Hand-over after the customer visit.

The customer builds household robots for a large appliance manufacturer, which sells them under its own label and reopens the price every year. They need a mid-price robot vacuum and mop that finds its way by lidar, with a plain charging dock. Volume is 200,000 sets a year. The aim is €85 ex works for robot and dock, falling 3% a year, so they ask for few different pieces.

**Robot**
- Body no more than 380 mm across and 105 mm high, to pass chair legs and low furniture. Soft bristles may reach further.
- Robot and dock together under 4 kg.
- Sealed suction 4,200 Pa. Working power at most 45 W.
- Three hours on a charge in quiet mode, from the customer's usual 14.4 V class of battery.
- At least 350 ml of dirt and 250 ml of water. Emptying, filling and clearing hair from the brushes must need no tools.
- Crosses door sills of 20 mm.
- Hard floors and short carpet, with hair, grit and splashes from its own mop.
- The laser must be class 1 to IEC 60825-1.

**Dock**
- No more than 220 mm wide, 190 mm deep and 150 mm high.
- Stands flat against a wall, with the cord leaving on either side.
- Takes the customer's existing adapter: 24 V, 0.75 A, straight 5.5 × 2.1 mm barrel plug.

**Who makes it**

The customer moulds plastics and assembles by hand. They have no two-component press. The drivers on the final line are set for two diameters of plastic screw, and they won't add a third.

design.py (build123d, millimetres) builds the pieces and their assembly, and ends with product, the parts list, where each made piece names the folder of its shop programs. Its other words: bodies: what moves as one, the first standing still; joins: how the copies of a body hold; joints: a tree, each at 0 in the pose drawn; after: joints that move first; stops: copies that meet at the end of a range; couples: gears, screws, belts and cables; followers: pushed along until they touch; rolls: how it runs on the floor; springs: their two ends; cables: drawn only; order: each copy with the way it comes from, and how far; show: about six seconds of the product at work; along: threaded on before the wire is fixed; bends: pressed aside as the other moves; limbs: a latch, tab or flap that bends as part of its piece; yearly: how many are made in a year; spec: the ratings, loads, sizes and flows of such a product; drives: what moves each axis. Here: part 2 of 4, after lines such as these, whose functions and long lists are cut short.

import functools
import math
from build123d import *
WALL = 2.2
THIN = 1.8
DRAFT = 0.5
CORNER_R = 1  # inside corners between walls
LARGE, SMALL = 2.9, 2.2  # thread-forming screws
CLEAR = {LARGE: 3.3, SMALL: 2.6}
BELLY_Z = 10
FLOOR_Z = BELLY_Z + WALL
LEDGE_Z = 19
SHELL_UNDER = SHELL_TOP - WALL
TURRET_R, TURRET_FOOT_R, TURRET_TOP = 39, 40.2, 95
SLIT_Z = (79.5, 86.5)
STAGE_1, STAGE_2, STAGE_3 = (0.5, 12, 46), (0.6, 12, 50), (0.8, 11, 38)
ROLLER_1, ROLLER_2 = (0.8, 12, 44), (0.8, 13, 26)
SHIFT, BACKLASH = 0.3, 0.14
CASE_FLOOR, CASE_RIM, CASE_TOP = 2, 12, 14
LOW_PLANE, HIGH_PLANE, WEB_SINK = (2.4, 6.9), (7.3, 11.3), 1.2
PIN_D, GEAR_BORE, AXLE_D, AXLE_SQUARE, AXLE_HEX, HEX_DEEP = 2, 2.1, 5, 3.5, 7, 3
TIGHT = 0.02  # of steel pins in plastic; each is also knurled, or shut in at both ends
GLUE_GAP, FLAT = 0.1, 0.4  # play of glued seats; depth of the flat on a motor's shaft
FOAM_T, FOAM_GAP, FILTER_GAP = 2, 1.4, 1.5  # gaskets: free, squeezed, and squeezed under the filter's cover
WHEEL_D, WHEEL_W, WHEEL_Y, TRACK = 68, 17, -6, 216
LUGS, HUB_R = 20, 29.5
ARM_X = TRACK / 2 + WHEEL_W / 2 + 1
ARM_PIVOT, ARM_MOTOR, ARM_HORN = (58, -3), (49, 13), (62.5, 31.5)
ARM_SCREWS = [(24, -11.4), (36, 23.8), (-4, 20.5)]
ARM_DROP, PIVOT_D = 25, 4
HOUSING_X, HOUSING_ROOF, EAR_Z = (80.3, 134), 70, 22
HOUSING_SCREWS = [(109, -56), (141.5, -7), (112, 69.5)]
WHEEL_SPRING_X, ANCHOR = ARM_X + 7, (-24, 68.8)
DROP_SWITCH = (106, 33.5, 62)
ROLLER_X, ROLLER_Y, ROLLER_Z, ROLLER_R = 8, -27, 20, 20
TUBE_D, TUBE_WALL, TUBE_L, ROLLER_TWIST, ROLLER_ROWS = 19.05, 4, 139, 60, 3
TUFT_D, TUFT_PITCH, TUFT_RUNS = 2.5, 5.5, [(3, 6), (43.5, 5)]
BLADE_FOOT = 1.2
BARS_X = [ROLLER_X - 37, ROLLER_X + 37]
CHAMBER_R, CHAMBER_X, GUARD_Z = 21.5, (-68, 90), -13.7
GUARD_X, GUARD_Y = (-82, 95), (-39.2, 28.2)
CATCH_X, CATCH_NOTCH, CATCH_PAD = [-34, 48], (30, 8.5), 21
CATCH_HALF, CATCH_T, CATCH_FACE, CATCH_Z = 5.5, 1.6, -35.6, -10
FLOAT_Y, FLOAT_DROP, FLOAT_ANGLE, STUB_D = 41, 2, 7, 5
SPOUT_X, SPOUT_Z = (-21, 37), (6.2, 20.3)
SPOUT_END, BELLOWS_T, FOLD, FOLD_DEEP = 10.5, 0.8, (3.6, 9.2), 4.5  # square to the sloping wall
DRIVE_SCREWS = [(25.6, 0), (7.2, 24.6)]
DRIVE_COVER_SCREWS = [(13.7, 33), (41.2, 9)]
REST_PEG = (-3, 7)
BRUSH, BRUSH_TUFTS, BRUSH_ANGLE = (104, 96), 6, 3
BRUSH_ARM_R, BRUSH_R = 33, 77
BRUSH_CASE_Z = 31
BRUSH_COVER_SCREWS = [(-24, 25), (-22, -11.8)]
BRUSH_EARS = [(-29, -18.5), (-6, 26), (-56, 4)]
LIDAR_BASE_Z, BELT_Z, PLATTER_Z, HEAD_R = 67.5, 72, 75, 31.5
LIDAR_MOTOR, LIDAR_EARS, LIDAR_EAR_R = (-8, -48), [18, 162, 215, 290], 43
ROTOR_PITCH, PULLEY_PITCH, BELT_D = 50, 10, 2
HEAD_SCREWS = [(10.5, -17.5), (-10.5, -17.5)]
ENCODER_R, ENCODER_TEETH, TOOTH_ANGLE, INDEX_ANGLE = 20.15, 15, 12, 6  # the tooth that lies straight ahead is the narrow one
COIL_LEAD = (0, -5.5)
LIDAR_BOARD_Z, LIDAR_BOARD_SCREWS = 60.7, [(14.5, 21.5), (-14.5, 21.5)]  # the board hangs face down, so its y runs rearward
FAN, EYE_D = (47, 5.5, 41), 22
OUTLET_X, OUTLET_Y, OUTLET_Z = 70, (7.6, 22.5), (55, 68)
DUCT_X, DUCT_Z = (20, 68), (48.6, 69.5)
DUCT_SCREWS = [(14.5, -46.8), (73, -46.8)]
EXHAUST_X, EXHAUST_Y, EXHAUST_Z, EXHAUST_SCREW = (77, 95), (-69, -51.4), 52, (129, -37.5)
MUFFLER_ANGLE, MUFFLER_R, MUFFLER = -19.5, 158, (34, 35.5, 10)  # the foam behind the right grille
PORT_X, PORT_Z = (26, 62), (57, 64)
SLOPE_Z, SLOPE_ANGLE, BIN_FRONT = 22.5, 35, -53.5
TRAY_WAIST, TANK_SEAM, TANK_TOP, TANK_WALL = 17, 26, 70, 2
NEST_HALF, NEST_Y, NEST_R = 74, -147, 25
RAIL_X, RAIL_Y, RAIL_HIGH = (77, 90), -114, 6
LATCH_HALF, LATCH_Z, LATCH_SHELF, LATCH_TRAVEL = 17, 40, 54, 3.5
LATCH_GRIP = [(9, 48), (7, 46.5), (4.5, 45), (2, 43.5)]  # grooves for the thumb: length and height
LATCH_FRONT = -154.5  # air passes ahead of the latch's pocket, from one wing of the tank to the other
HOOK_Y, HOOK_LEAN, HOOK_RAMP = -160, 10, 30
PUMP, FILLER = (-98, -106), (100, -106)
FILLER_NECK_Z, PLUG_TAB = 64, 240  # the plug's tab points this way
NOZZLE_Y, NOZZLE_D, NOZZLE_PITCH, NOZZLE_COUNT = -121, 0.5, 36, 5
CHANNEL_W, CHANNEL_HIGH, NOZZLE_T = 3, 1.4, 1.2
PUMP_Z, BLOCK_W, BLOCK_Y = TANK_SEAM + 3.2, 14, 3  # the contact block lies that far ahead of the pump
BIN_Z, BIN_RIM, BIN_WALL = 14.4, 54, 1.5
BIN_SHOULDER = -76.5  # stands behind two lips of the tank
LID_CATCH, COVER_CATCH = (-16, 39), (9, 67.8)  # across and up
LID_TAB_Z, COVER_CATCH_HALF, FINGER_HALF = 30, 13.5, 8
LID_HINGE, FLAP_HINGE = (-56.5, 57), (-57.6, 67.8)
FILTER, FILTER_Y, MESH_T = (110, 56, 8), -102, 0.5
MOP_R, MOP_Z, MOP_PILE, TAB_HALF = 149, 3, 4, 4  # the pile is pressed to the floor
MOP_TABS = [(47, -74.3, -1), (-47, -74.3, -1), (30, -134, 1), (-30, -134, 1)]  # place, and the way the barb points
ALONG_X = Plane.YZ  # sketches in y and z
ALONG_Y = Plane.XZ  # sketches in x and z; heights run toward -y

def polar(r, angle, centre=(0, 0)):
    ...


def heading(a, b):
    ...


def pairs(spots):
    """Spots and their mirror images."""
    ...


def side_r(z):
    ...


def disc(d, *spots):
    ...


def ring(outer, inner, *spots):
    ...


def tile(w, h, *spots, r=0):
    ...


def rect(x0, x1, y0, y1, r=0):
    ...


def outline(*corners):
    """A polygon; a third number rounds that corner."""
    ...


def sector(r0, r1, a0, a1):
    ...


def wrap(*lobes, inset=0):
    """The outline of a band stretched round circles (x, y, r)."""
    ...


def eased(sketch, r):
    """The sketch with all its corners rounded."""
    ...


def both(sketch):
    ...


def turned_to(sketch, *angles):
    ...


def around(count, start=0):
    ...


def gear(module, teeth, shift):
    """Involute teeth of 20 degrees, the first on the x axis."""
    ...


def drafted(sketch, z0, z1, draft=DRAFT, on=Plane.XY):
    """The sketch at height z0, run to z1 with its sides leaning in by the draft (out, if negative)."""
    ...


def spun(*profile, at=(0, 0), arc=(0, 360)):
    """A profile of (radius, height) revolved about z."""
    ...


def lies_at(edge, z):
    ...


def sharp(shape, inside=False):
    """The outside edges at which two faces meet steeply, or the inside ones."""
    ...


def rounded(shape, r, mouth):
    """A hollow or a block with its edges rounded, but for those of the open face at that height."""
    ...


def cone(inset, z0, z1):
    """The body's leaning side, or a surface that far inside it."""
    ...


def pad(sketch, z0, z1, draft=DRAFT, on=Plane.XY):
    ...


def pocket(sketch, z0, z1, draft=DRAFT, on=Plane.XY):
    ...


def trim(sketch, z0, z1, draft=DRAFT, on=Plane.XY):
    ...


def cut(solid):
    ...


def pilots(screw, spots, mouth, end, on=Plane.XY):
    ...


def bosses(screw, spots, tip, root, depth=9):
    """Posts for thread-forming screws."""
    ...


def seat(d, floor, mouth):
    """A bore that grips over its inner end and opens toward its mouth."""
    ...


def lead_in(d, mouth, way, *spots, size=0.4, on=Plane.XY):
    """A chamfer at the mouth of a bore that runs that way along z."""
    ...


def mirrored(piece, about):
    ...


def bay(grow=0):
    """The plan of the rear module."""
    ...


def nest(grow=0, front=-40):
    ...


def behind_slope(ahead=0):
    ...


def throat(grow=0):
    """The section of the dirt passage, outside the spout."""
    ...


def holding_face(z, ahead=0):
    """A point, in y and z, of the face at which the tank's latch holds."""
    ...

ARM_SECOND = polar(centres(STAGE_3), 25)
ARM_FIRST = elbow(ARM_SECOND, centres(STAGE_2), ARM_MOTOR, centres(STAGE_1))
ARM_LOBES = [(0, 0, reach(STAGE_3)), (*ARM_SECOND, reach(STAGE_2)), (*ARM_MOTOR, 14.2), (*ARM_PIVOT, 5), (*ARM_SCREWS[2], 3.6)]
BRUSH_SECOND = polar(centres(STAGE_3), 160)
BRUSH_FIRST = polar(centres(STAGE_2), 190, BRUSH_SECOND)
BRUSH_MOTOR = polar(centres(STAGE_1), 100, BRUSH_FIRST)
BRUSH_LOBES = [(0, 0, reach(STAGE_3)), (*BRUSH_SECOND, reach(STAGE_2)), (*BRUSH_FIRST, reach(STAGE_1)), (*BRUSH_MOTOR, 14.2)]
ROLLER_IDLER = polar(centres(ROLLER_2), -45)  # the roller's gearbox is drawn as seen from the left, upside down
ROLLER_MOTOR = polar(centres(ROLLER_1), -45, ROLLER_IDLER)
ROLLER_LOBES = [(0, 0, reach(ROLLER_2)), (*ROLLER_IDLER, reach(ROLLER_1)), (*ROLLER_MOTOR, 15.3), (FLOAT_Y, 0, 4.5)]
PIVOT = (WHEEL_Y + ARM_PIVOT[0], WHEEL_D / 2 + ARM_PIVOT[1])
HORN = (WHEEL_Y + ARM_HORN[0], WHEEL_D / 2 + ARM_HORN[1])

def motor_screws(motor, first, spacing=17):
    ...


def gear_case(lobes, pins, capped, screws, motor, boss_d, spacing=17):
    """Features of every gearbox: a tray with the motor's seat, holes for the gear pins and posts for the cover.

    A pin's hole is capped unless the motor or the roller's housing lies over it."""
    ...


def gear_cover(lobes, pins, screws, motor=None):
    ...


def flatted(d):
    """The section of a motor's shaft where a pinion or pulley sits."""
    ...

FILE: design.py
def gear_wheel(stage, plane, hub):
    """A toothed rim on a thin web."""
    pad(gear(stage[0], stage[2], -SHIFT), *plane, 0)
    web = ring(stage[0] * (stage[2] - 3.1) - 3.6, hub)
    pocket(web, plane[0], plane[0] + WEB_SINK, 0)
    pocket(web, plane[1], plane[1] - WEB_SINK, 0)


def compound_gear(stage, plane, next_stage, next_plane):
    with BuildPart() as cluster:
        gear_wheel(stage, plane, next_stage[0] * (next_stage[1] + 3))
        pad(gear(next_stage[0], next_stage[1], SHIFT), *next_plane, 0)
        pad(disc(4.4), CASE_FLOOR + 0.1, CASE_RIM - 0.1, 0)
        pocket(disc(GEAR_BORE), CASE_FLOOR, CASE_RIM, 0)
    return cluster.part


def pinion(stage, plane, shaft):
    with BuildPart() as wheel:
        pad(gear(stage[0], stage[1], SHIFT), *plane, 0)
        pocket(flatted(shaft - 0.04), *plane, 0)
        lead_in(shaft - 0.3, plane[0], 1, size=0.5)
    return wheel.part


def make_motor_pinion():
    return pinion(STAGE_1, LOW_PLANE, 2)


def make_first_gear():
    return compound_gear(STAGE_1, (LOW_PLANE[0] + 0.5, LOW_PLANE[1]), STAGE_2, (LOW_PLANE[1], HIGH_PLANE[1] + 0.2))


def make_second_gear():
    return compound_gear(STAGE_2, HIGH_PLANE, STAGE_3, (LOW_PLANE[0] - 0.1, HIGH_PLANE[0]))


def hexagon(across):
    return outline(*[polar(across / math.sqrt(3), angle) for angle in around(6)])


def make_output_gear():
    with BuildPart() as wheel:
        gear_wheel(STAGE_3, LOW_PLANE, 11.5)
        pad(disc(6.8), CASE_FLOOR, LOW_PLANE[0], 0)
        pocket(disc(AXLE_D - 0.04), CASE_FLOOR, LOW_PLANE[1], 0)
        pocket(hexagon(AXLE_HEX - TIGHT), LOW_PLANE[1], LOW_PLANE[1] - HEX_DEEP, 0)
        pocket(hexagon(AXLE_HEX + 0.6), LOW_PLANE[1], LOW_PLANE[1] - 0.5, 40)
        lead_in(AXLE_D, LOW_PLANE[1] - HEX_DEEP, -1, size=0.3)
    return wheel.part


AXLE_LEVELS = (-18, -11, LOW_PLANE[1] - HEX_DEEP, LOW_PLANE[1])  # tip, shoulder, under the head, top
SQUARE_END, TIP_D = -16, 3.4
CLIP_GROOVE = (2.3, -17.05, -16.4)  # diameter, from, to: for a DIN 6799 clip, or the side brush's bead


def square_socket(floor, mouth, play=-0.04):
    """The seat of an axle's square, pressed on unless it has play."""
    pocket(tile(AXLE_SQUARE + play, AXLE_SQUARE + play), floor, mouth, 0)
    pocket(tile(AXLE_SQUARE + 0.6, AXLE_SQUARE + 0.6), mouth, mouth - 0.5, 40)


def make_axle():
    tip, shoulder, neck, top = AXLE_LEVELS
    with BuildPart() as axle:
        add(spun((0, tip), (TIP_D / 2 - 0.3, tip), (TIP_D / 2, tip + 0.4), (TIP_D / 2, SQUARE_END), (0, SQUARE_END)))
        pocket(ring(AXLE_D, CLIP_GROOVE[0]), *CLIP_GROOVE[1:], 0)
        pad(tile(AXLE_SQUARE, AXLE_SQUARE), SQUARE_END, shoulder, 0)
        pad(disc(AXLE_D), shoulder, neck, 0)
        pad(hexagon(AXLE_HEX), neck, top, 0)
    return axle.part


# ---------------------------------------------------------------- wheel modules

def horn_lug():
    return wrap((*ARM_HORN, 3.3), (ARM_MOTOR[0] + 1, ARM_MOTOR[1] + 9, 4), (ARM_MOTOR[0] + 9.5, ARM_MOTOR[1], 4))


@functools.cache
def make_right_arm_case():
    inboard = HOUSING_X[0] - ARM_X
    with BuildPart() as case:
        pad(horn_lug(), 0, CASE_FLOOR, 0)
        gear_case(ARM_LOBES, [ARM_FIRST, ARM_SECOND], [ARM_FIRST, ARM_SECOND], ARM_SCREWS, ARM_MOTOR, 6.2)
        pad(disc(3.6, ARM_HORN), CASE_FLOOR, CASE_RIM)  # the spring hooks on here
        pad(disc(3.6, ARM_HORN), 0, -14)  # works the drop switch
        pad(disc(15), 0, AXLE_LEVELS[1])
        pocket(disc(9), CASE_FLOOR, AXLE_LEVELS[1], 0)
        pocket(disc(10.95), CASE_FLOOR, CASE_FLOOR - 5, 0)  # bearings 685
        pocket(disc(10.95), AXLE_LEVELS[1], AXLE_LEVELS[1] + 5, 0)
        lead_in(11, CASE_FLOOR, -1)
        lead_in(11, AXLE_LEVELS[1], 1)
        pad(disc(8.6, ARM_PIVOT), 0, inboard)
        pad(disc(8.6, ARM_PIVOT), CASE_FLOOR, CASE_RIM)
        pocket(disc(PIVOT_D + 0.15, ARM_PIVOT), inboard, CASE_RIM, -DRAFT)
        lead_in(PIVOT_D + 0.8, CASE_RIM, -1, ARM_PIVOT)
    return case.part


@functools.cache
def make_right_arm_cover():
    with BuildPart() as cover:
        pad(horn_lug(), CASE_RIM, CASE_TOP, 0)
        gear_cover(ARM_LOBES, [ARM_FIRST, ARM_SECOND], ARM_SCREWS, ARM_MOTOR)
        pad(disc(8, ARM_PIVOT), CASE_TOP, HOUSING_X[1] - ARM_X, 0)
        pocket(disc(PIVOT_D + 0.15, ARM_PIVOT), CASE_RIM, CASE_TOP + 3, 0)
        lead_in(PIVOT_D + 0.15, HOUSING_X[1] - ARM_X, -1, ARM_PIVOT, size=0.6)
    return cover.part


def make_left_arm_case():
    return mirrored(make_right_arm_case(), Plane.XY)


def make_left_arm_cover():
    return mirrored(make_right_arm_cover(), Plane.XY)


def hub_rim():
    return drafted(disc(2 * HUB_R), AXLE_LEVELS[0], AXLE_LEVELS[0] + WHEEL_W, 1)


def make_wheel_hub():
    face = AXLE_LEVELS[0]
    with BuildPart() as hub:
        add(hub_rim())
        pocket(disc(2 * HUB_R - 4), face + WHEEL_W, face + 2, 1)
        pad(ring(20, 16.4), face + 2, face + 11, 1)  # keeps hair from the bearings
        pad(turned_to(rect(9.5, HUB_R - 1.5, -0.7, 0.7), *around(6)), face + 2, face + 9)
        fillet([edge for edge in sharp(hub.part, inside=True) if not lies_at(edge, face + 9) and math.hypot(*tuple(edge @ 0.5)[:2]) > 9], 0.8 * CORNER_R)
        pad(disc(17), face + 2, face + 3.8, 0)
        pad(disc(10), face + 2, AXLE_LEVELS[1] - 0.5, 1)
        pad(disc(6.8), face + 2, AXLE_LEVELS[1], 0)
        pocket(disc(14), face, CLIP_GROOVE[2] + 0.2, 0)  # room to slide the clip on
        square_socket(face, AXLE_LEVELS[1])
    return hub.part


def make_tyre():
    middle, r = AXLE_LEVELS[0] + WHEEL_W / 2, WHEEL_D / 2
    with BuildPart() as tyre:
        for side, start in ((1, 0), (-1, 180 / LUGS)):
            tread = disc(WHEEL_D - 4) + turned_to(sector(r - 3, r, -5, 5), *around(LUGS, start))
            pad(tread, middle, middle + side * WHEEL_W / 2)
        cut(hub_rim())
    return tyre.part


def housing_plan(grow=0):
    x0, x1 = HOUSING_X[0] - grow, HOUSING_X[1] + grow
    inner, step, rear, front = 98.5 - grow, 121.5 + grow, -48 - grow, 62.3 + grow
    return outline((inner, rear, 3 + grow), (step, rear, 3 + grow), (step, -28.5 - grow, 3.6 - grow), (x1, -28.5 - grow, 3 + grow), (x1, front, 7 + grow),
                   (x0, front, 2 + grow), (x0, 22.8 - grow, 2 + grow), (inner, 22.8 - grow, 3.6 - grow))


def housing_room():
    return rounded(drafted(housing_plan(), HOUSING_ROOF, FLOOR_Z - 1, -DRAFT), CORNER_R, FLOOR_Z - 1)


@functools.cache
def make_right_wheel_housing():
    top = HOUSING_ROOF + 2
    with BuildPart() as housing:
        add(rounded(drafted(housing_plan(2.4), EAR_Z, top), CORNER_R + 2, EAR_Z))
        pad(housing_plan(2.4), EAR_Z, FLOOR_Z)
        ears = Sketch() + [wrap((x, y, 3.8), (x + dx, y + dy, 4.5)) for (x, y), (dx, dy) in zip(HOUSING_SCREWS, [(0, 6), (-6, 0), (0, -6)])]
        pad(ears, EAR_Z, EAR_Z + WALL, 0)
        cut(housing_room())
        pocket(disc(CLEAR[LARGE], *HOUSING_SCREWS), EAR_Z, EAR_Z + WALL, 0)
        pocket(rect(125, 150, 38, 70), FLOOR_Z, LEDGE_Z + 0.3, 1)  # clears the chassis' rim

        # ribs that the arm bears on
        stops = drafted(tile(5.4, 2, (ARM_X + 14.5, -2), (ARM_X + 14.5, 12)), 55, HOUSING_ROOF, -DRAFT)
        add(stops - drafted(Pos(WHEEL_Y, WHEEL_D / 2) * wrap(*ARM_LOBES, inset=0.2), ARM_X, 140, 0, ALONG_X))

        # slot for the spring, and the bar that it hooks on
        pad(rect(WHEEL_SPRING_X - 3, WHEEL_SPRING_X + 3, ANCHOR[0] - 2.5, ANCHOR[0]), HOUSING_ROOF, ANCHOR[1] - 2.5, 1)
        pocket(rect(WHEEL_SPRING_X - 4, WHEEL_SPRING_X + 4, ANCHOR[0], HORN[0] + 3) + tile(3, 2, (WHEEL_SPRING_X, ANCHOR[0] - 3.5)), HOUSING_ROOF, top, 0)

        # seat of the drop switch, and the way out for the leads
        x, y, z = DROP_SWITCH
        pad(tile(11, 4.4, (x, y + 0.5), r=1), HOUSING_ROOF, z + 5.8, 0)
        pad(disc(2 - GLUE_GAP, (x - 3.25, y), (x + 3.25, y)), z + 5.8, z + 0.3, 0)
        pocket(rect(HOUSING_X[0] - 4, HOUSING_X[0] + 1, 26, 42), 63, top, -3)
        pocket(rect(HOUSING_X[0] - 4, HOUSING_X[0] + 1, 34, 54), 49, top, -3)
        pocket(disc(PIVOT_D - 0.04, PIVOT), 70, 140, 0, ALONG_X)
        lead_in(PIVOT_D, HOUSING_X[1] + 2.4, -1, PIVOT, size=0.5, on=ALONG_X)
    return housing.part


def make_left_wheel_housing():
    return mirrored(make_right_wheel_housing(), Plane.YZ)


# ---------------------------------------------------------------- roller module

def flipped(spots):
    return [(u, -v) for u, v in spots]


def make_roller_gear_case():
    with BuildPart() as case:
        gear_case(ROLLER_LOBES, [ROLLER_IDLER], [], flipped(DRIVE_COVER_SCREWS), ROLLER_MOTOR, 10, 16)
        pad(disc(23), 0, -4, 1)
        pocket(disc(CLEAR[SMALL], *flipped(DRIVE_SCREWS)), 0, CASE_FLOOR, 0)
        pocket(disc(16), 1, CASE_FLOOR, -3)
        seat(19 + GLUE_GAP, 1, -4)  # bearing 6800
    return case.part


def make_roller_gear_cover():
    with BuildPart() as cover:
        gear_cover(ROLLER_LOBES, [ROLLER_IDLER], flipped(DRIVE_COVER_SCREWS))
        pad(disc(STUB_D, (FLOAT_Y, 0)), CASE_TOP, CASE_TOP + 5)
        pad(disc(4, *flipped([REST_PEG])), CASE_TOP, CASE_TOP + 7)
    return cover.part


def make_roller_pinion():
    return pinion(ROLLER_1, (HIGH_PLANE[0], HIGH_PLANE[1] + 0.2), 2.3)


def make_roller_idler_gear():
    return compound_gear(ROLLER_1, HIGH_PLANE, ROLLER_2, (LOW_PLANE[0] - 0.1, HIGH_PLANE[0]))


def make_roller_socket_gear():
    with BuildPart() as wheel:
        pad(gear(ROLLER_2[0], ROLLER_2[2], -SHIFT), *LOW_PLANE, 0)
        pad(disc(12.5), 1, LOW_PLANE[0], 0)
        pad(disc(10.04), -4, 1, 0)
        pocket(disc(13), LOW_PLANE[1], LOW_PLANE[0] + 1.6, 0)
        pocket(tile(5.4, 5.4), -4, 2)
    return wheel.part


def arch(r, x0, x1, low, hollow):
    """A half cylinder along x on upright sides, drafted for a mould that parts at its axis."""
    roof = drafted(disc(2 * r) & rect(-r, r, 0, r), x0, x1, 0, ALONG_X) & drafted(rect(x0, x1, -r - 1, r + 1), 0, r + 1)
    return roof + drafted(rect(x0, x1, -r, r), 0, low, -DRAFT if hollow else DRAFT)


def chamber():
    return arch(CHAMBER_R, CHAMBER_X[0] + 2.2, CHAMBER_X[1] + 10, GUARD_Z - 1, True)


def spout_section(grow=0):
    return Pos(0, -ROLLER_Z) * throat(grow)


CATCH_BAR = (CATCH_FACE - 2.9, CATCH_FACE - 0.1)


def latch_frame(x):
    """Two cheeks and a bar round one of the guard's latches, up to the roller's axis."""
    plan = rect(x - CATCH_HALF - 2.4, x + CATCH_HALF + 2.4, CATCH_BAR[0], -20) - rect(x - CATCH_HALF - 0.4, x + CATCH_HALF + 0.4, CATCH_BAR[1], -19)
    return drafted(plan, 0, CATCH_Z - 2.5)


def make_roller_housing():
    left, right = CHAMBER_X
    pivot_x = -GUARD_X[0]
    with BuildPart() as housing:
        add(arch(CHAMBER_R + 2, left - 2, right, GUARD_Z, False))
        add(drafted(spout_section(), 28, 8, -DRAFT, ALONG_Y) - Pos(0, -ROLLER_Y, -ROLLER_Z) * behind_slope(SPOUT_END))

        # eyes for the guard's hooks ahead, and bars between two cheeks for its latches behind
        front = GUARD_Y[1]
        cheek = outline((-22, CATCH_Z - 2.5), (-22, 0), (-25, 0), (CATCH_BAR[1], CATCH_Z), (-40, CATCH_Z), (-40, CATCH_Z - 2.5))
        for x in CATCH_X:
            pad(rect(x - 9, x + 9, 22, front + 2.2) - rect(x - 6.3, x + 6.3, front - 2.8, front + 0.2), -2.5, 0, 0)
            add(latch_frame(x) & drafted(cheek, x - 9, x + 9, 0, ALONG_X))

        # pivot arm on the right, posts for the gearbox on the left
        arm = drafted(wrap((15, 0, 9), (FLOAT_Y, 0, 4.5)), pivot_x - 4, pivot_x + 1, 0, ALONG_X)
        blade = rect(pivot_x - 3.2, pivot_x, 10, 50)
        add(arm & (drafted(blade, 0, 10) + drafted(blade, 0, -10)))
        pad(disc(STUB_D, (FLOAT_Y, 0)), pivot_x - 1, pivot_x + 5, DRAFT, ALONG_X)
        (u0, v0), (u1, v1) = DRIVE_SCREWS
        posts = drafted(disc(5.4, (u0, v0)) + wrap((u1, v1, 2.7), (u1, v1 - 6, 2.9)), left - 1, left + 10, 0, ALONG_X)
        ends = rect(left - 3, left + 8, 0, 32)
        add(posts & (drafted(ends, 0, 30, 1) + drafted(ends, 0, -5, 1)))

        cut(chamber())
        pocket(spout_section(-THIN), 28, 5, DRAFT, ALONG_Y)
        pocket(tile(80, 80), left, left - 5, 0, ALONG_X)
        pocket(disc(23.3), left, left + 4, 0, ALONG_X)
        pilots(SMALL, DRIVE_SCREWS, left, left + 6, ALONG_X)
    return housing.part


def snap_arm(y, way, root, catch, thick=1.5, barb=0.8, ramp=0):
    """An arm in y and z whose face stands at y, with a barb beyond the height catch; a ramp lets it go under a pull."""
    beyond = lambda length: catch + math.copysign(length, catch - root)
    return outline((y, root), (y - way * (thick + 0.15), root), (y - way * thick, beyond(2.2)), (y - way * 0.4, beyond(2.2)), (y + way * barb, beyond(0.5 + ramp / 2)),
                   (y + way * barb, beyond(ramp)), (y + way * 0.13, catch))


def latch_spring_section():
    """A hairpin, in y and z, that rises from the guard and comes down again at its rear edge."""
    root, under = GUARD_Y[0] + CATCH_NOTCH[1], GUARD_Z - 2
    outside = outline((root + CATCH_T + 0.15, GUARD_Z), (root + CATCH_T, 0, 3), (CATCH_FACE + 0.15, 0, 3), (CATCH_FACE, under), (root, under))
    return outside - outline((root, under), (root - 0.15, -CATCH_T, 1.3), (CATCH_FACE + CATCH_T + 0.15, -CATCH_T, 1.3), (CATCH_FACE + CATCH_T, under))


def make_roller_guard():
    under, (rear, front) = GUARD_Z - 2, GUARD_Y
    with BuildPart() as guard:
        pad(rect(*GUARD_X, *GUARD_Y, 2), under, GUARD_Z, 0)
        mouth = rect(CHAMBER_X[0] + 2, CHAMBER_X[1] - 7, -20.3, 19.4, 1) - tile(2.4, 50, *[(x, 0) for x in BARS_X])
        pocket(mouth + tile(CATCH_NOTCH[0], 2 * CATCH_NOTCH[1], *[(x, rear) for x in CATCH_X]), under, GUARD_Z, 0)
        pad(rect(CHAMBER_X[1] + 0.2, CHAMBER_X[1] + 2, -20, 20), GUARD_Z, GUARD_Z + 7, 1)  # keeps the end cap in

        # ribs before and behind the housing
        for y, high in ((-24.6, 5), (24.5, 2.5)):
            pad(rect(CHAMBER_X[0] + 4, CHAMBER_X[1], y - 0.8, y + 0.8) - tile(17, 4, *[(x, y) for x in CATCH_X]), GUARD_Z, GUARD_Z + high, 1)

        # two fingers push the latches' pads forward; the guard then swings down and comes off its hooks
        for x in CATCH_X:
            add(drafted(snap_arm(front, 1, GUARD_Z, 0.1), x - 6, x + 6, 0, ALONG_X) & drafted(tile(12, 8, (x, front)), GUARD_Z, 3, 1))
            barb = outline((CATCH_FACE + 0.5, CATCH_Z + 0.1), (CATCH_FACE - 1, CATCH_Z + 0.4), (CATCH_FACE - 1, CATCH_Z + 0.8), (CATCH_FACE + 0.5, CATCH_Z + 3.8))
            add(drafted(latch_spring_section(), x - CATCH_HALF, x + CATCH_HALF, 0, ALONG_X) & drafted(tile(2 * CATCH_HALF, 20, (x, CATCH_FACE)), under, 1))
            pad(barb, x - 4, x + 4, 0, ALONG_X)
            pad(rect(x - CATCH_PAD / 2, x + CATCH_PAD / 2, rear, CATCH_FACE + CATCH_T - 0.1) - rect(x - 4.2, x + 4.2, CATCH_FACE - 1.3, CATCH_FACE), under, CATCH_Z - 2.8, 0)
    return guard.part


LIP_SECTION = [(-26, 0), (-20.3, 0), (-11, -2.7), (-11.3, -3.9), (-20.5, -1.5), (-26, -1.5)]
LIP_LENGTH = 146


def make_guard_lip():
    with BuildPart() as lip:
        pad(outline(*LIP_SECTION), -LIP_LENGTH / 2, LIP_LENGTH / 2, 0, ALONG_X)
    return lip.part


ROW_HALF = TUBE_L / 2 - 0.5
TUFTS = [(side * s, row + ROLLER_TWIST * (0.5 - s / ROW_HALF)) for row in around(ROLLER_ROWS, 180 / ROLLER_ROWS)
         for first, count in TUFT_RUNS for s in (first + k * TUFT_PITCH for k in range(count)) for side in (1, -1)]  # along the roller, and round it


def tuft_place(s, angle):
    return Plane((0, 0, s), z_dir=(*polar(1, angle), 0)).location


def make_roller_tube():
    with BuildPart() as tube:
        pad(ring(TUBE_D, TUBE_D - 2 * TUBE_WALL), -TUBE_L / 2, TUBE_L / 2, 0)
        cut([tuft_place(*spot) * drafted(disc(TUFT_D), 4, TUBE_D, 0) for spot in TUFTS])
    return tube.part


def roller_end():
    """A flange with a plug for the tube below it."""
    pad(disc(26), 0, 2, 0)
    plug, bore = TUBE_D / 2 - TUBE_WALL - GLUE_GAP / 2, TUBE_D / 2 - TUBE_WALL - 1.5
    add(spun((bore, 0), (plug, 0), (plug - 0.07, -7.2), (plug - 0.4, -8), (bore + 0.07, -8)))


def make_roller_drive_end():
    with BuildPart() as end:
        roller_end()
        pad(tile(5.2, 5.2), 2, 7)
        pocket(disc(2.4), 0, 5, 1)
    return end.part


def make_roller_idle_end():
    with BuildPart() as end:
        roller_end()
        pad(disc(9), 2, 4.5, 0)
        pad(disc(5.8), 0, -4.5)
        seat(3 + GLUE_GAP / 2, -3, 4.5)  # for the steel stub
    return end.part


CAP_X = ROLLER_X + TUBE_L / 2 + 4.8


def make_roller_end_cap():
    r, deep = CHAMBER_R - 0.2, CHAMBER_X[1] - CAP_X
    plan = lambda inset: (disc(2 * (r - inset)) & rect(-r, r, 0, r)) + rect(inset - r, r - inset, GUARD_Z + inset, 0)
    with BuildPart() as cap:
        pad(plan(0), 0, deep)
        pocket(plan(THIN), deep, 2, 1)
        pad(disc(7), 2, deep - 1, 1)
        pocket(disc(3.2), 0, deep, 0)
    return cap.part


def make_felt_washer():
    with BuildPart() as washer:
        pad(ring(18, 9.1), 0, 2, 0)
    return washer.part


def chevron(section, half=ROW_HALF):
    """A section twisted both ways from the roller's middle; its ends lead, and sweep the dirt inward."""
    wing = Solid.extrude_linear_with_rotation(Rot(0, 0, ROLLER_TWIST / 2) * section.face(), (0, 0, 0), (0, 0, half), -ROLLER_TWIST * half / ROW_HALF)
    return wing + wing.mirror(Plane.XY)


def make_roller_blade():
    r, foot = TUBE_D / 2, TUBE_D / 2 + BLADE_FOOT
    fin = outline((r - 1, -1.4), (ROLLER_R + 1, -0.55), (ROLLER_R + 1, 0.55), (r - 1, 1.4)) & ring(2 * ROLLER_R, TUBE_D - 1)
    with BuildPart() as blades:  # three fins on wide feet, tied together by four rings and moulded on to the tube
        for angle in around(ROLLER_ROWS):
            add(Rot(0, 0, angle) * chevron(fin + sector(r - 0.5, foot, -24, 24)))
        for s in [x - ROLLER_X for x in BARS_X]:
            pocket(ring(50, 25.6), s - 2.5, s + 2.5, 0)
            pad(disc(2 * foot + 0.6), s - 3.5, s + 3.5, 0)
        for side in (1, -1):
            pad(disc(2 * foot + 0.6), side * (ROW_HALF - 1.5), side * TUBE_L / 2, 0)
        pocket(disc(TUBE_D), -TUBE_L / 2, TUBE_L / 2, 0)
    return blades.part


def make_roller_tuft():
    root, r = TUBE_D / 2 - TUBE_WALL + 0.1, TUFT_D / 2 + 0.02
    with BuildPart() as bristles:  # folded round a staple, which bites into the wall of its hole
        add(spun((0, root), (r, root), (r, TUBE_D / 2), (1.8, ROLLER_R - 0.1), (0, ROLLER_R - 0.1)))
    return bristles.part


def make_pivot_clamp():
    with BuildPart() as clamp:
        pad(rect(-7.3, 3.6, -4.5, 4.5, 2), 0, 2, 0)
        pocket(disc(CLEAR[LARGE]), 0, 2, 0)
    return clamp.part


def bellows_shape(wall):
    """The sleeve with its fold: its hollow, or that much more."""
    between = lambda grow, near, far: (drafted(throat(grow), 25, 85, 0, ALONG_Y) & behind_slope(far)) - behind_slope(near)
    return between(0.15 + wall, 0, SPOUT_END + 2.2) + between(0.15 + FOLD_DEEP + wall, FOLD[0] + BELLOWS_T - wall, FOLD[1] - BELLOWS_T + wall)


def make_bellows():
    with BuildPart() as bellows:  # soft, 40 Shore A; its fold rolls as the roller floats
        add(bellows_shape(BELLOWS_T))
        cut(bellows_shape(0))
    return bellows.part


def make_inlet_seal():
    w, h = SPOUT_X[1] - SPOUT_X[0], 17.2
    with BuildPart() as seal:
        pad(tile(w + 6, h + 6, r=6) - tile(w, h, r=3), 0, FOAM_T, 0)
    return seal.part


# ---------------------------------------------------------------- side brush

def make_brush_gear_case():
    with BuildPart() as case:
        pad(Sketch() + [wrap((u, v, 3.6), (*polar(7, heading((u, v), BRUSH_SECOND), (u, v)), 5)) for u, v in BRUSH_EARS], 0, CASE_FLOOR, 0)
        gear_case(BRUSH_LOBES, [BRUSH_FIRST, BRUSH_SECOND], [BRUSH_SECOND], BRUSH_COVER_SCREWS, BRUSH_MOTOR, 6.2)
        pocket(disc(CLEAR[LARGE], *BRUSH_EARS), 0, CASE_FLOOR, 0)
    return case.part


BUSH_END = LOW_PLANE[0] + LOW_PLANE[1] - AXLE_LEVELS[1]


def make_brush_gear_cover():
    with BuildPart() as cover:
        gear_cover(BRUSH_LOBES, [BRUSH_FIRST, BRUSH_SECOND], BRUSH_COVER_SCREWS, BRUSH_MOTOR)
        pocket(disc(PIN_D + 0.25, BRUSH_FIRST), CASE_RIM, CASE_TOP + 0.2, 0)  # the other pin alone locates the cover
        pad(disc(13), CASE_TOP, BUSH_END, 1)
        pad(disc(7.8), CASE_RIM, HIGH_PLANE[0] + 0.1, 1)
        pocket(disc(AXLE_D + 0.08), HIGH_PLANE[0], HIGH_PLANE[0] + 3, 0)  # second bearing of the axle, close under its gear
        pocket(disc(AXLE_D + 0.4), HIGH_PLANE[0] + 3, CASE_TOP + 2, -1)
        seat(8.92, BUSH_END - 5, BUSH_END)  # sintered bush 5 x 9 x 5
    return cover.part


ARM_Z, TUFT_ROOT = 6.7, 5  # the brush's arms, and how far the bristles reach into them


def tuft(tip_z):
    """A fan of bristles along x."""
    with BuildPart() as bristles:
        for x, z, width, thick in ((BRUSH_ARM_R, ARM_Z, 3, 1.4), (BRUSH_R, tip_z, 18, 1)):
            with BuildSketch(ALONG_X.offset(x)):
                with Locations((0, z)):
                    Rectangle(width, thick)
        loft()
        pad(tile(3, 1.4, (0, ARM_Z)), BRUSH_ARM_R - TUFT_ROOT, BRUSH_ARM_R, 0, ALONG_X)
    return bristles.part


def make_brush_tuft():
    return tuft(0.5)


def make_bent_tuft():
    """The tuft that lies on the dock's ramp."""
    return tuft(8.2)


HUB_TOP = BRUSH_CASE_Z - BUSH_END - 0.2
BEAD = [HUB_TOP + z - AXLE_LEVELS[1] + 0.2 for z in CLIP_GROOVE[1:]]  # snaps into the axle's groove


def brush_core_shape():
    return drafted(disc(8.4), BEAD[1], HUB_TOP) + drafted(turned_to(rect(3, 10, -1, 1), *around(BRUSH_TUFTS)), BEAD[1], BEAD[1] + 2, 0)


def make_brush_core():
    with BuildPart() as core:  # takes the torque from the axle into the soft hub
        add(brush_core_shape())
        square_socket(BEAD[1], HUB_TOP, 0.1)  # slides on, so that the brush can be pulled off by hand
    return core.part


def make_brush_hub():
    floor = BEAD[1] + 3.2
    with BuildPart() as hub:
        add(spun((0, 2.5), (5.3, 2.5), (13.3, 4.4), (13.5, ARM_Z), (13.4, HUB_TOP), (11.4, HUB_TOP), (11.3, floor), (0, floor)))
        for side in (1, -1):
            pad(turned_to(rect(12.5, BRUSH_ARM_R, -2.4, 2.4), *around(BRUSH_TUFTS)), ARM_Z, ARM_Z + side * 1.6, 3)
        pocket(turned_to(rect(BRUSH_ARM_R - TUFT_ROOT, BRUSH_ARM_R, -1.5, 1.5), *around(BRUSH_TUFTS)), ARM_Z - 0.7, ARM_Z + 0.7, 0)
        cut(brush_core_shape())
        pocket(disc(TIP_D + 0.2), 2, BEAD[0] + 0.05, 0)
        pocket(disc(TIP_D - 0.8), 2, HUB_TOP, 0)
    return hub.part


# ---------------------------------------------------------------- lidar

LIDAR_BEARING_Z = 64
LIDAR_MOTOR_SCREWS = motor_screws(LIDAR_MOTOR, (0, 0))

def make_lidar_base():
    ears, top, well = [polar(LIDAR_EAR_R, angle) for angle in LIDAR_EARS], LIDAR_BASE_Z + THIN, LIDAR_BEARING_Z - 1.5
    with BuildPart() as base:
        plate = disc(58) + wrap((0, 0, 18), (*LIDAR_MOTOR, 13.5)) + [wrap((0, 0, 9), (x, y, 3.5)) for x, y in ears]
        pad(plate, LIDAR_BASE_Z, top, 0)
        pad(disc(42), LIDAR_BASE_Z, well - THIN, 1)
        pocket(disc(38.4), top, well, 1)
        pad(disc(23), well, LIDAR_BEARING_Z, 0)
        pad(disc(20 - GLUE_GAP), LIDAR_BEARING_Z, LIDAR_BEARING_Z + 2.8, 0)  # bearing 6804
        pad(disc(20 - GLUE_GAP), LIDAR_BEARING_Z + 2.8, LIDAR_BEARING_Z + 7, 1)
        pocket(disc(16), well - THIN, LIDAR_BEARING_Z + 5.2, 1)
        pocket(disc(5) + disc(2.6, COIL_LEAD), LIDAR_BEARING_Z + 5, LIDAR_BEARING_Z + 7, 0)
        tooth = lambda angle: sector(ENCODER_R - 0.75, ENCODER_R + 0.75, -angle / 2, angle / 2)
        ahead, *others = around(ENCODER_TEETH, 90)
        pad(turned_to(tooth(INDEX_ANGLE), ahead) + turned_to(tooth(TOOTH_ANGLE), *others), top, top + 2.8, 0)  # teeth that give the angle
        bosses(SMALL, flipped(LIDAR_BOARD_SCREWS), LIDAR_BOARD_Z, LIDAR_BASE_Z, 6.5)
        pocket(disc(CLEAR[SMALL], *ears) + disc(6.1, LIDAR_MOTOR) + disc(2.3, *LIDAR_MOTOR_SCREWS), LIDAR_BASE_Z, top, 0)
    return base.part


def belt_groove(pitch):
    return Pos(0, 0, BELT_Z) * Solid.make_torus(pitch / 2, BELT_D / 2) + drafted(ring(pitch + 8, pitch), BELT_Z - BELT_D / 2, BELT_Z + BELT_D / 2, 0)


def make_lidar_rotor():
    with BuildPart() as rotor:
        pad(disc(2 * HEAD_R - 3), PLATTER_Z, PLATTER_Z + 2, 0)
        pad(disc(2 * HEAD_R), PLATTER_Z - 0.5, PLATTER_Z + 0.5, 0)
        pad(ring(ROTOR_PITCH + 1.6, ROTOR_PITCH - 5.6), PLATTER_Z, BELT_Z - 2, 1)
        pad(disc(36.2), PLATTER_Z, LIDAR_BEARING_Z, 1)
        pocket(disc(29.5), LIDAR_BEARING_Z, PLATTER_Z - 0.5, 1)
        seat(32 + GLUE_GAP, LIDAR_BEARING_Z + 7, LIDAR_BEARING_Z)  # bearing 6804
        cut(belt_groove(ROTOR_PITCH))
        bosses(SMALL, HEAD_SCREWS, PLATTER_Z + 4, PLATTER_Z + 2, 4.5)
        pocket(disc(5) + disc(2.6, COIL_LEAD) + tile(2.4, 3, (ENCODER_R, 0)), PLATTER_Z - 1, PLATTER_Z + 2, 0)  # for the light that carries the data down, and two leads
    return rotor.part


def make_lidar_pulley():
    with BuildPart() as pulley:
        pad(disc(PULLEY_PITCH + 2), BELT_Z - 2, BELT_Z + 2, 0)
        cut(belt_groove(PULLEY_PITCH))
        pocket(flatted(1.96), BELT_Z - 2, BELT_Z + 2, 0)
    return pulley.part


LENS_X, LENS_Z = 9, sum(SLIT_Z) / 2


def hood_windows():
    return Sketch() + [wrap((x, LENS_Z, 4.2), (x, PLATTER_Z - 4, 4.5)) for x in (LENS_X, -LENS_X)]


def make_lidar_hood():
    rim = PLATTER_Z + 0.5
    with BuildPart() as hood:
        pad(disc(2 * HEAD_R), rim, TURRET_TOP - 4, 1)
        chamfer(hood.edges().sort_by(Axis.Z)[-1], 0.8)
        pocket(disc(2 * HEAD_R - 2.85), rim, TURRET_TOP - 5.5, 1)
        pocket(hood_windows(), -20, -35, 0, ALONG_Y)
    return hood.part


# ---------------------------------------------------------------- air duct

DUCT_Y = (BIN_FRONT + FOAM_GAP, FAN[1] - 1.1)


def duct_shape(inset=0):
    floor, rear, front, low = DUCT_Z[0] + inset, DUCT_Y[0] + inset, DUCT_Y[1] - inset, FAN[2] - EYE_D / 2 - 3 + inset
    side = outline((rear - 2, 80), (rear - 2, 54 + inset), (-47.5 + inset / 2, 54 + inset, 1 + inset), (-44 + inset / 2, floor, 3.5 - inset), (-12.5 + inset / 2, floor, 1 + inset),
                   (-2.6 + inset * 0.9, 30 + inset / 4), (-2.2 + inset, low), (front + 2, low), (front + 2, 80))
    return drafted(rect(DUCT_X[0] + inset, DUCT_X[1] - inset, rear, front, 3.5 - inset), DUCT_Z[1], 25) & drafted(side, 0, 80, 0, ALONG_X)


def make_duct():
    with BuildPart() as duct:
        add(duct_shape())
        cut(rounded(duct_shape(THIN), CORNER_R, DUCT_Z[1]))
        pocket(rect(*PORT_X, *PORT_Z, 1.5), 48, 55, 0, ALONG_Y)
        pocket(disc(EYE_D, (FAN[0], FAN[2])), -1, -6, 0, ALONG_Y)
    return duct.part


def at_muffler(r, across):
    return polar(across, MUFFLER_ANGLE + 90, polar(r, MUFFLER_ANGLE))


def exhaust_plan(inset=0, r=0):
    """From the blower rearward beside the wheel's housing, then outward to the grille; r rounds its corners."""
    inlet, half, mouth = OUTLET_X + FOAM_GAP, MUFFLER[0] / 2 + THIN, MUFFLER_R + 7
    (x0, x1), (y0, y1), rear, front = EXHAUST_X, EXHAUST_Y, OUTLET_Y[0] - 2.9, OUTLET_Y[1] + 3
    plan = outline((inlet, rear), (inlet, front), (x0 - 2, front), (x0 + 0.3, 19.8, CORNER_R), (x1, 19.8, 12), (x1, y1, CORNER_R), (126, y1, CORNER_R), (*at_muffler(150, half), 5),
                   at_muffler(mouth, half), at_muffler(mouth, -half), (*at_muffler(150, -half), 5), (x0 + 11, y0, 5), (x0, y0 + 11, 5), (x0, rear, CORNER_R))
    with BuildSketch() as sketch:
        add(plan)
        if inset:
            offset(amount=-inset - r, kind=Kind.INTERSECTION)
        if r:
            offset(amount=r)
    return sketch.sketch


def exhaust_shape(inset=0):
    floor, low = EXHAUST_Z + inset, DUCT_Z[1] - MUFFLER[1] - THIN + inset
    side = outline((60, 80), (60, floor), (120 + inset / 2, floor, 2 + inset), (140 + inset / 2, low, 4 - inset), (175, low), (175, 80))
    return drafted(exhaust_plan(inset, 1.3 if inset else 0), DUCT_Z[1], 30) & drafted(side, -40, 90, 0, ALONG_Y)


def make_exhaust_duct():
    half, high = MUFFLER[0] / 2, MUFFLER[1]
    turn = Rot(0, 0, MUFFLER_ANGLE)
    with BuildPart() as duct:
        add(exhaust_shape())
        cut(rounded(exhaust_shape(THIN), CORNER_R, DUCT_Z[1]))
        pocket(rect(OUTLET_X, OUTLET_X + 4, *OUTLET_Y), DUCT_Z[1], OUTLET_Z[0])
        pocket(turn * rect(MUFFLER_R + 3, MUFFLER_R + 9, -half, half), DUCT_Z[1], DUCT_Z[1] - high)
        pad(turn * tile(1.8, 3, *[(MUFFLER_R - 0.9, side * (half - 0.9)) for side in (1, -1)]), DUCT_Z[1] - high, DUCT_Z[1] - 2)  # the foam stands against these
    return duct.part


def make_duct_lid():
    x, y = EXHAUST_SCREW
    with BuildPart() as lid:  # closes both ducts
        ears = Sketch() + [wrap((u, v, 2.9), (u + math.copysign(7, FAN[0] - u), v + 2, 4.5)) for u, v in DUCT_SCREWS] + wrap((x, y, 2.9), (x + 7, y - 8, 4.5))
        pad(rect(*DUCT_X, *DUCT_Y, 3.5) + exhaust_plan() + rect(DUCT_X[1] - 4, EXHAUST_X[0] + 1, -46, 2) + ears, DUCT_Z[1], DUCT_Z[1] + 1.9, 0)
        inner = lambda inset: rect(DUCT_X[0] + inset, DUCT_X[1] - inset, DUCT_Y[0] + inset, DUCT_Y[1] - inset, 1.6)
        pad(inner(THIN + 0.1) - inner(THIN + 1.3), DUCT_Z[1], DUCT_Z[1] - 1.5, 0)
        pad((exhaust_plan(THIN + 0.1, 1.2) - exhaust_plan(THIN + 1.2)) & disc(2 * MUFFLER_R - 8), DUCT_Z[1], DUCT_Z[1] - 1.5, 0)
        pocket(disc(CLEAR[SMALL], *DUCT_SCREWS, EXHAUST_SCREW), DUCT_Z[1], DUCT_Z[1] + 2, 0)
    return lid.part


def make_outlet_seal():
    w, h = OUTLET_Y[1] - OUTLET_Y[0], OUTLET_Z[1] - OUTLET_Z[0]
    with BuildPart() as seal:
        pad(tile(w + 6, h + 6, r=3) - tile(w, h, r=1), 0, FOAM_T, 0)
    return seal.part


def port_seal_outline():
    w, h = PORT_X[1] - PORT_X[0], PORT_Z[1] - PORT_Z[0]
    return tile(w + 6, h + 5.8, r=3) - tile(w, h, r=1.5)


def make_port_seal():
    with BuildPart() as seal:
        pad(port_seal_outline(), 0, FOAM_T, 0)
    return seal.part


def make_fan_seal():
    with BuildPart() as seal:
        pad(ring(EYE_D + 6, EYE_D), 0, FOAM_T, 0)
    return seal.part


def make_exhaust_foam():
    with BuildPart() as foam:
        pad(tile(*MUFFLER[:2], r=1), 0, MUFFLER[2], 0)
    return foam.part


# ---------------------------------------------------------------- water tank, dust bin and mop

def tank_plan(inset=0):
    return bay(-inset) - nest(inset)


def latch_plan(grow=0):
    """The latch's pocket, with the grooves that guide it."""
    grooves = rect(-LATCH_HALF - 2.5 - grow, LATCH_HALF + 2.5 + grow, LATCH_FRONT - 6 - grow, LATCH_FRONT - 2 + grow)
    return rect(-LATCH_HALF - grow, LATCH_HALF + grow, -175, LATCH_FRONT + grow) + grooves


def latch_cover_plan(grow=0):
    return rect(-27 - grow, 27 + grow, -165 - grow, NEST_Y + 5 * bool(grow), 2 + grow)


def pump_plan(grow=0):
    return tile(20 + 2 * grow, 26 + 2 * grow, PUMP, r=2 + grow)


PUMP_INLET, PUMP_OUTLET = (PUMP[0], PUMP[1] + 5), (PUMP[0], PUMP[1] - 5)
NOZZLES = [((k - (NOZZLE_COUNT - 1) / 2) * NOZZLE_PITCH, NOZZLE_Y) for k in range(NOZZLE_COUNT)]
PLUG_SCOOP = polar(21, PLUG_TAB, FILLER)
LATCH_FLOOR = LATCH_Z - LATCH_TRAVEL
LATCH_SPRING = (0, LATCH_FRONT - 7.5)


@functools.cache
def water_room():
    """The hollow of the tank's shell."""
    under = TANK_TOP - TANK_WALL
    room = drafted(tank_plan(TANK_WALL), TANK_SEAM, under) & cone(TANK_WALL, TANK_SEAM, under)
    room -= [drafted(latch_plan(2.3), TANK_TOP, LATCH_FLOOR - TANK_WALL),
             drafted(latch_cover_plan(2), TANK_TOP, under - TANK_WALL, 0), drafted(pump_plan(TANK_WALL), TANK_TOP, TANK_SEAM),
             drafted(disc(30, FILLER), TANK_TOP, under - 2.2, 0), drafted(disc(18, FILLER), under, FILLER_NECK_Z, 1),
             drafted(disc(19, PLUG_SCOOP), TANK_TOP, FILLER_NECK_Z - 3, 10)]
    return rounded(room, CORNER_R, TANK_SEAM)


def make_tank_shell():
    with BuildPart() as shell:  # holds 300 ml with its tray
        pad(tank_plan(), TANK_SEAM, TANK_TOP)
        add(cone(0, TANK_SEAM, TANK_TOP), mode=Mode.INTERSECT)
        cut(water_room())

        # lips that keep the bin in its nest
        lip = outline((BIN_SHOULDER + 0.4, TANK_SEAM), (BIN_SHOULDER + 0.6, 49), (BIN_SHOULDER + 1.8, 51.5), (BIN_SHOULDER + 2.6, 51.5), (BIN_SHOULDER + 2.9, TANK_SEAM))
        add(drafted(lip, -80, 80, 0, ALONG_X) & drafted(both(rect(NEST_HALF - 3.6, NEST_HALF + 1, -90, -60)), TANK_SEAM, BIN_RIM))

        # pockets from above for latch, pump and filling plug
        pocket(latch_plan(0.2), LATCH_FLOOR, TANK_TOP, -DRAFT)
        pocket(latch_cover_plan(0.1), TANK_TOP - 2, TANK_TOP, 0)
        pad(disc(4.4, LATCH_SPRING), LATCH_FLOOR, LATCH_FLOOR + 5, 3)
        pocket(pump_plan(), TANK_TOP, PUMP_Z)
        pocket(disc(4.2, PUMP_INLET, PUMP_OUTLET), TANK_SEAM, PUMP_Z, 0)
        pocket(disc(6.4, PUMP_INLET, PUMP_OUTLET), PUMP_Z - 1.9, PUMP_Z, 0)  # O-rings 4 x 1.5
        pocket(disc(26, FILLER) + wrap((*FILLER, 5), (*PLUG_SCOOP, 5)), TANK_TOP, TANK_TOP - 2.2, 0)
        pocket(disc(15, PLUG_SCOOP), TANK_TOP, FILLER_NECK_Z - 1, 10)  # for a finger under the plug's tab
        pocket(disc(14, FILLER), TANK_TOP - 2, FILLER_NECK_Z - 1, 1)
    return shell.part


def grip_notch(grow=0):
    """The finger notch under the tail, for taking the mop off."""
    return drafted(outline((38 + grow, -173), (22 + grow, -158 + grow), (-22 - grow, -158 + grow), (-38 - grow, -173)), BELLY_Z, 23.5 + grow, 3)


def rail_slots(grow=0):
    return drafted(both(rect(RAIL_X[0] - 0.3 - grow, RAIL_X[1] + 0.3 + grow, RAIL_Y - 1 - grow, -60, 3 + grow)), BELLY_Z, BELLY_Z + RAIL_HIGH + grow)


def manifold(width):
    """The plan of the closed channel from the pump to the mop's nozzles."""
    bend, r = (PUMP_OUTLET[0] + 3, NOZZLE_Y), width / 2
    return wrap((*PUMP_OUTLET, r), (*bend, r)) + wrap((*bend, r), (*NOZZLES[-1], r))


@functools.cache
def tray_room():
    inset, floor = TANK_WALL + 0.5, BELLY_Z + TANK_WALL
    bowl = spun((0, floor), (158.4, floor, 3), (side_r(TANK_SEAM) - inset - 0.2, 17.4, 3), (side_r(TANK_SEAM) - inset, TANK_SEAM), (0, TANK_SEAM))
    return rounded((drafted(tank_plan(inset), TANK_SEAM, BELLY_Z) & bowl) - rail_slots(TANK_WALL), CORNER_R, TANK_SEAM) - grip_notch(TANK_WALL)


def mop_windows(near, far):
    return Sketch() + [rect(x - TAB_HALF - 0.3, x + TAB_HALF + 0.3, y + way * near, y + way * far) for x, y, way in MOP_TABS]


def make_tank_tray():
    floor = BELLY_Z + TANK_WALL
    with BuildPart() as tray:
        add(spun((0, BELLY_Z), (159, BELLY_Z), (side_r(TRAY_WAIST), TRAY_WAIST), (side_r(TANK_SEAM), TANK_SEAM), (0, TANK_SEAM)))
        add(drafted(bay(0.08), TRAY_WAIST, TANK_SEAM) + drafted(bay(0.08), TRAY_WAIST, BELLY_Z), mode=Mode.INTERSECT)
        cut(tray_room())
        cut(rounded(drafted(nest(), TANK_SEAM, floor), CORNER_R, TANK_SEAM))
        pad(manifold(CHANNEL_W + 6), floor, BIN_Z, 0)
        cut(grip_notch() + rail_slots())

        # standpipe, welded with the seam, and channel to the nozzles; ribs under the bin; windows for the mop's tabs
        pad(disc(7.4, PUMP_OUTLET), TANK_SEAM, floor, -DRAFT)
        pocket(manifold(CHANNEL_W + 3.8), BELLY_Z, BELLY_Z + NOZZLE_T, 0)
        pocket(manifold(CHANNEL_W), BELLY_Z, BELLY_Z + NOZZLE_T + CHANNEL_HIGH, 0)
        pocket(disc(4.2, PUMP_OUTLET), BELLY_Z, TANK_SEAM, 0)
        pad(tile(1.4, 52, *pairs([(15, -107), (58, -107)])) + rect(-30, 30, -77, -75.6), floor, BIN_Z, 0)
        pocket(mop_windows(0.2, -2.4), BELLY_Z, floor, 0)
    return tray.part


def make_nozzle_strip():
    with BuildPart() as strip:  # the pump runs in short bursts, and the fine holes share each evenly
        pad(manifold(CHANNEL_W + 3.6), 0, NOZZLE_T, 0)
        pocket(disc(NOZZLE_D, *NOZZLES), 0, NOZZLE_T, 0)
    return strip.part


def finger_recess():
    return ALONG_Y.location * rounded(drafted(rect(-LATCH_HALF + 1.6, LATCH_HALF - 1.6, LATCH_SHELF, TANK_TOP - 3.6, 1.2), 172, 2 - LATCH_FRONT, 1), 0.8 * CORNER_R, 172)


def make_tank_latch():
    under, tip = TANK_TOP - 2, holding_face(SHELL_UNDER - 0.3)
    toe = (LATCH_FRONT + 0.3, tip[1] - (LATCH_FRONT - 0.3 - tip[0]) * math.tan(math.radians(HOOK_RAMP)))
    with BuildPart() as latch:
        pad(Pos(0, 0.1) * latch_plan(0.32), under, LATCH_Z)  # the seals press its front against the tank
        pad(rect(-LATCH_HALF, LATCH_HALF, -172, -165.4), under, TANK_TOP, 0)
        add(cone(0, LATCH_Z, TANK_TOP), mode=Mode.INTERSECT)
        pad(outline(holding_face(under), tip, (tip[0] + 0.6, tip[1]), toe, (toe[0], under)), -11, 11, 0, ALONG_X)  # hook
        cut(finger_recess())
        corners = both(rect(LATCH_HALF - 2.5, LATCH_HALF + 1, LATCH_Z - 1, LATCH_Z + 2.5) - disc(5, (LATCH_HALF - 2.5, LATCH_Z + 2.5)))
        pocket(corners, 165, 175, 0, ALONG_Y)
        grip = Sketch() + [tile(length, 0.7, (0, z)) for length, z in LATCH_GRIP]
        cut(drafted(grip, 165, 175, 0, ALONG_Y) - cone(0.3, LATCH_Z, LATCH_SHELF))
        room = (rect(-LATCH_HALF + 2, LATCH_HALF - 2, -175, LATCH_FRONT - 2) & disc(2 * side_r(LATCH_SHELF) - 4)) - tile(1.4, 40, *pairs([(5.2, LATCH_SPRING[1])]))
        cut(rounded(drafted(room, LATCH_Z, LATCH_SHELF - 2.2), CORNER_R, LATCH_Z))
    return latch.part


def make_latch_cover():
    with BuildPart() as cover:
        pad(latch_cover_plan() - rect(-11.4, 11.4, HOOK_Y - 0.8, LATCH_FRONT + 0.7), TANK_TOP - 2, TANK_TOP, 0)
        trim(rect(-30, 30, -170, NEST_Y - 0.4), TANK_TOP - 2, TANK_TOP, 0)
    return cover.part


CONTACTS = [(4, 0), (-4, 0)]
PUMP_TOP = 63


def make_pump_cover():
    with BuildPart() as cover:
        pad(tile(19.9, 25.9, r=2), -2, 0, 0)
        pad(tile(10, 1.3, (0, 6), (0, -6)), -2, PUMP_TOP - TANK_TOP)
        pocket(disc(2 + GLUE_GAP, *CONTACTS), -2, 0, 0)
    return cover.part


def make_filling_plug():
    neck = FILLER_NECK_Z - TANK_TOP + 2.2
    with BuildPart() as plug:
        add(spun((0.5, 0.2), (0.5, 2), (11, 2), (11, 0), (7.15, 0), (7.1, neck), (7.4, neck - 0.4), (6.4, neck - 2.2), (5.4, neck - 2.2), (5.4, 0.2)))  # the pinhole lets air in
        pad(wrap((9, 0, 4.5), (16, 0, 4.5)) - disc(12), 0, 2, 0)  # pull tab
    return plug.part


EAR_X, BIN_TOP = NEST_HALF - 4, BIN_RIM - FOAM_GAP
FILTER_Z = BIN_RIM + THIN + MESH_T + FILTER_GAP


def bin_plan(inset, front):
    """The bin has play at its sides; its seals press it against the back of its nest."""
    return Pos(0, -0.5) * nest(-0.5 - inset, front + 0.5 - inset)


def bin_steps(inset=0):
    """The bin steps in at its front, ahead of its shoulders and round the catches."""
    return (rect(-80, 80, BIN_FRONT - 3.3 - inset, -30) + both(rect(EAR_X - 0.5 - inset, 80, BIN_SHOULDER - inset, -40))
            + rect(-24 - inset, 24 + inset, -160, NEST_Y + 3.2 + inset))


def bin_mouth(inset=0):
    return bin_plan(inset, -40) - bin_steps(inset)


def bin_shape(inset=0):
    x, catch = LID_CATCH
    finger = drafted(rect(x - FINGER_HALF + 0.5 - inset, x + FINGER_HALF + inset, -160, NEST_Y + 10 + inset, 3 + inset), catch + inset, BELLY_Z, -DRAFT)  # room behind the lid's tab
    if inset:
        return rounded(drafted(eased(bin_mouth(inset), 1.4), BIN_TOP, BIN_Z + inset) & behind_slope(-FOAM_GAP - inset), 0.8 * CORNER_R, BIN_TOP) - finger
    tub = rounded(drafted(bin_plan(0, -40), BIN_TOP, BIN_Z), 0.8 * CORNER_R + BIN_WALL, BIN_TOP)
    return (tub & behind_slope(-FOAM_GAP)) - [drafted(bin_steps(), BIN_TOP, BELLY_Z, -DRAFT), finger]


def make_dust_bin():
    y, z = LID_HINGE
    with BuildPart() as dust_bin:  # holds 400 ml
        add(bin_shape())
        add(drafted(both(rect(EAR_X - 1.5, NEST_HALF - 0.8, y - 6, y + 2.9)), BIN_TOP, 30) & behind_slope(-FOAM_GAP - 0.5))
        ear = drafted(wrap((y, z, 2.7), (y, BIN_TOP - 1, 2.85)), -80, 80, 0, ALONG_X)
        add(ear & drafted(both(rect(EAR_X, NEST_HALF - 0.8, -65, -50)), BIN_TOP, 61))
        pad(tile(1.3, 2.6, *[(LID_CATCH[0] + side * 4, NEST_Y + 2.9) for side in (1, -1)]), BIN_TOP, LID_CATCH[1] + 0.1)  # the lid's catch hooks under these
        cut(bin_shape(BIN_WALL))
        pocket(disc(PIN_D - TIGHT, LID_HINGE), -80, 80, 0, ALONG_X)
        pocket(throat(-1), 50, 75, 0, ALONG_Y)
    return dust_bin.part


def gasket(plan):
    with BuildPart() as foam:
        pad(plan, 0, FOAM_T, 0)
    return foam.part


def make_lid_gasket():
    return gasket(bin_mouth(0.2) - bin_mouth(2.8))


def make_cover_gasket():
    return gasket(filter_well(0.7) - filter_well(-2.3))


def make_filter_gasket():
    w, length, _ = FILTER
    return gasket(tile(w - 2.4, length - 2.4, r=1) - tile(w - 8.4, length - 8.4, r=1))  # the filter's frame bears on little more than half of it


def make_inlet_flap():
    with BuildPart() as flap:
        pad(tile(62, 23, r=2), 0, 0.5, 0)
    return flap.part


def lid_plan(inset=0):
    corners = both(rect(EAR_X - 0.3 - (4 if inset else 0) - max(inset - THIN, 0), 80, LID_HINGE[0] - 5 - inset, -40))
    return bin_plan(inset, BIN_FRONT + 0.1) - corners


def filter_well(grow=0):
    """The wall round the clean side of the filter."""
    return rect(-64 - grow, 64 + grow, -136 - grow, -62 + grow, 8 + grow)


def under_barbs(catch, half):
    """The slot that a catch's barbs are moulded through."""
    return rect(catch[0] - half - 0.3, catch[0] + half + 0.3, NEST_Y + 1.35, NEST_Y + 3)


def catch_arm(catch, half, root, barb):
    x, z = catch
    return drafted(snap_arm(NEST_Y + 1.35, 1, root, z, 1.05, barb), x - half, x + half, 0, ALONG_X) & drafted(tile(2 * half, 8, (x, NEST_Y)), root, z + math.copysign(3, z - root))


def make_bin_lid():
    floor = BIN_RIM + THIN
    w, length, _ = FILTER
    with BuildPart() as lid:
        pad(lid_plan(), TANK_TOP, BIN_RIM)
        y, z = LID_HINGE
        pocket(rect(y, y + 5, BIN_RIM - 1, z) - disc(6, LID_HINGE), -80, 80, 0, ALONG_X)
        pocket(eased(lid_plan(THIN), CORNER_R), TANK_TOP, floor)

        # seat of the filter, its well, and the tunnel from there to the port
        pad(tile(w + 3, length + 3, (0, FILTER_Y), r=1.5) - tile(w + 0.4, length + 0.4, (0, FILTER_Y)), floor, FILTER_Z + 2)
        pad(filter_well() - filter_well(-1.6), floor, TANK_TOP - THIN - FILTER_GAP)
        pad(rect(PORT_X[0] - 1.6, PORT_X[1] + 1.6, -66, BIN_FRONT - 1), floor, PORT_Z[1] + 1.4)
        fillet([edge for edge in lid.edges() if lies_at(edge, floor)], 0.8 * CORNER_R)
        pocket(tile(23, length - 9, *pairs([(12.5, FILTER_Y), (37.5, FILTER_Y)]), r=1), BIN_RIM, floor, 0)
        pocket(rect(*PORT_X, *PORT_Z, 1.5), 50, 67, 0, ALONG_Y)
        for side in (1, -1):
            pocket(disc(PIN_D + 0.15, LID_HINGE) + disc(PIN_D - TIGHT, FLAP_HINGE), side * 64.3, side * 75, 0, ALONG_X)

        # catches: one holds the lid on the bin, one the cover on the lid
        pocket(under_barbs(LID_CATCH, 6), BIN_RIM, TANK_TOP, -DRAFT)
        add(catch_arm(LID_CATCH, 6, BIN_RIM, 0.9))
        pad(tile(11.6, 1.05, (LID_CATCH[0], NEST_Y + 0.83)), LID_CATCH[1], LID_TAB_Z, 0.5)  # tab for a finger
        x, half = COVER_CATCH[0], COVER_CATCH_HALF
        pocket(under_barbs(COVER_CATCH, half), BIN_RIM, floor, 0)
        pocket(rect(x - half - 1.2, x + half + 1.2, NEST_Y - 1, NEST_Y + 2.9), floor, TANK_TOP, -DRAFT)
        add(catch_arm(COVER_CATCH, half, floor, 1.3))
        pocket(rect(x - FINGER_HALF, x + FINGER_HALF, NEST_Y + 1.48, NEST_Y + 3), COVER_CATCH[1], TANK_TOP + 1, 0)  # a finger pushes between the two barbs
    return lid.part
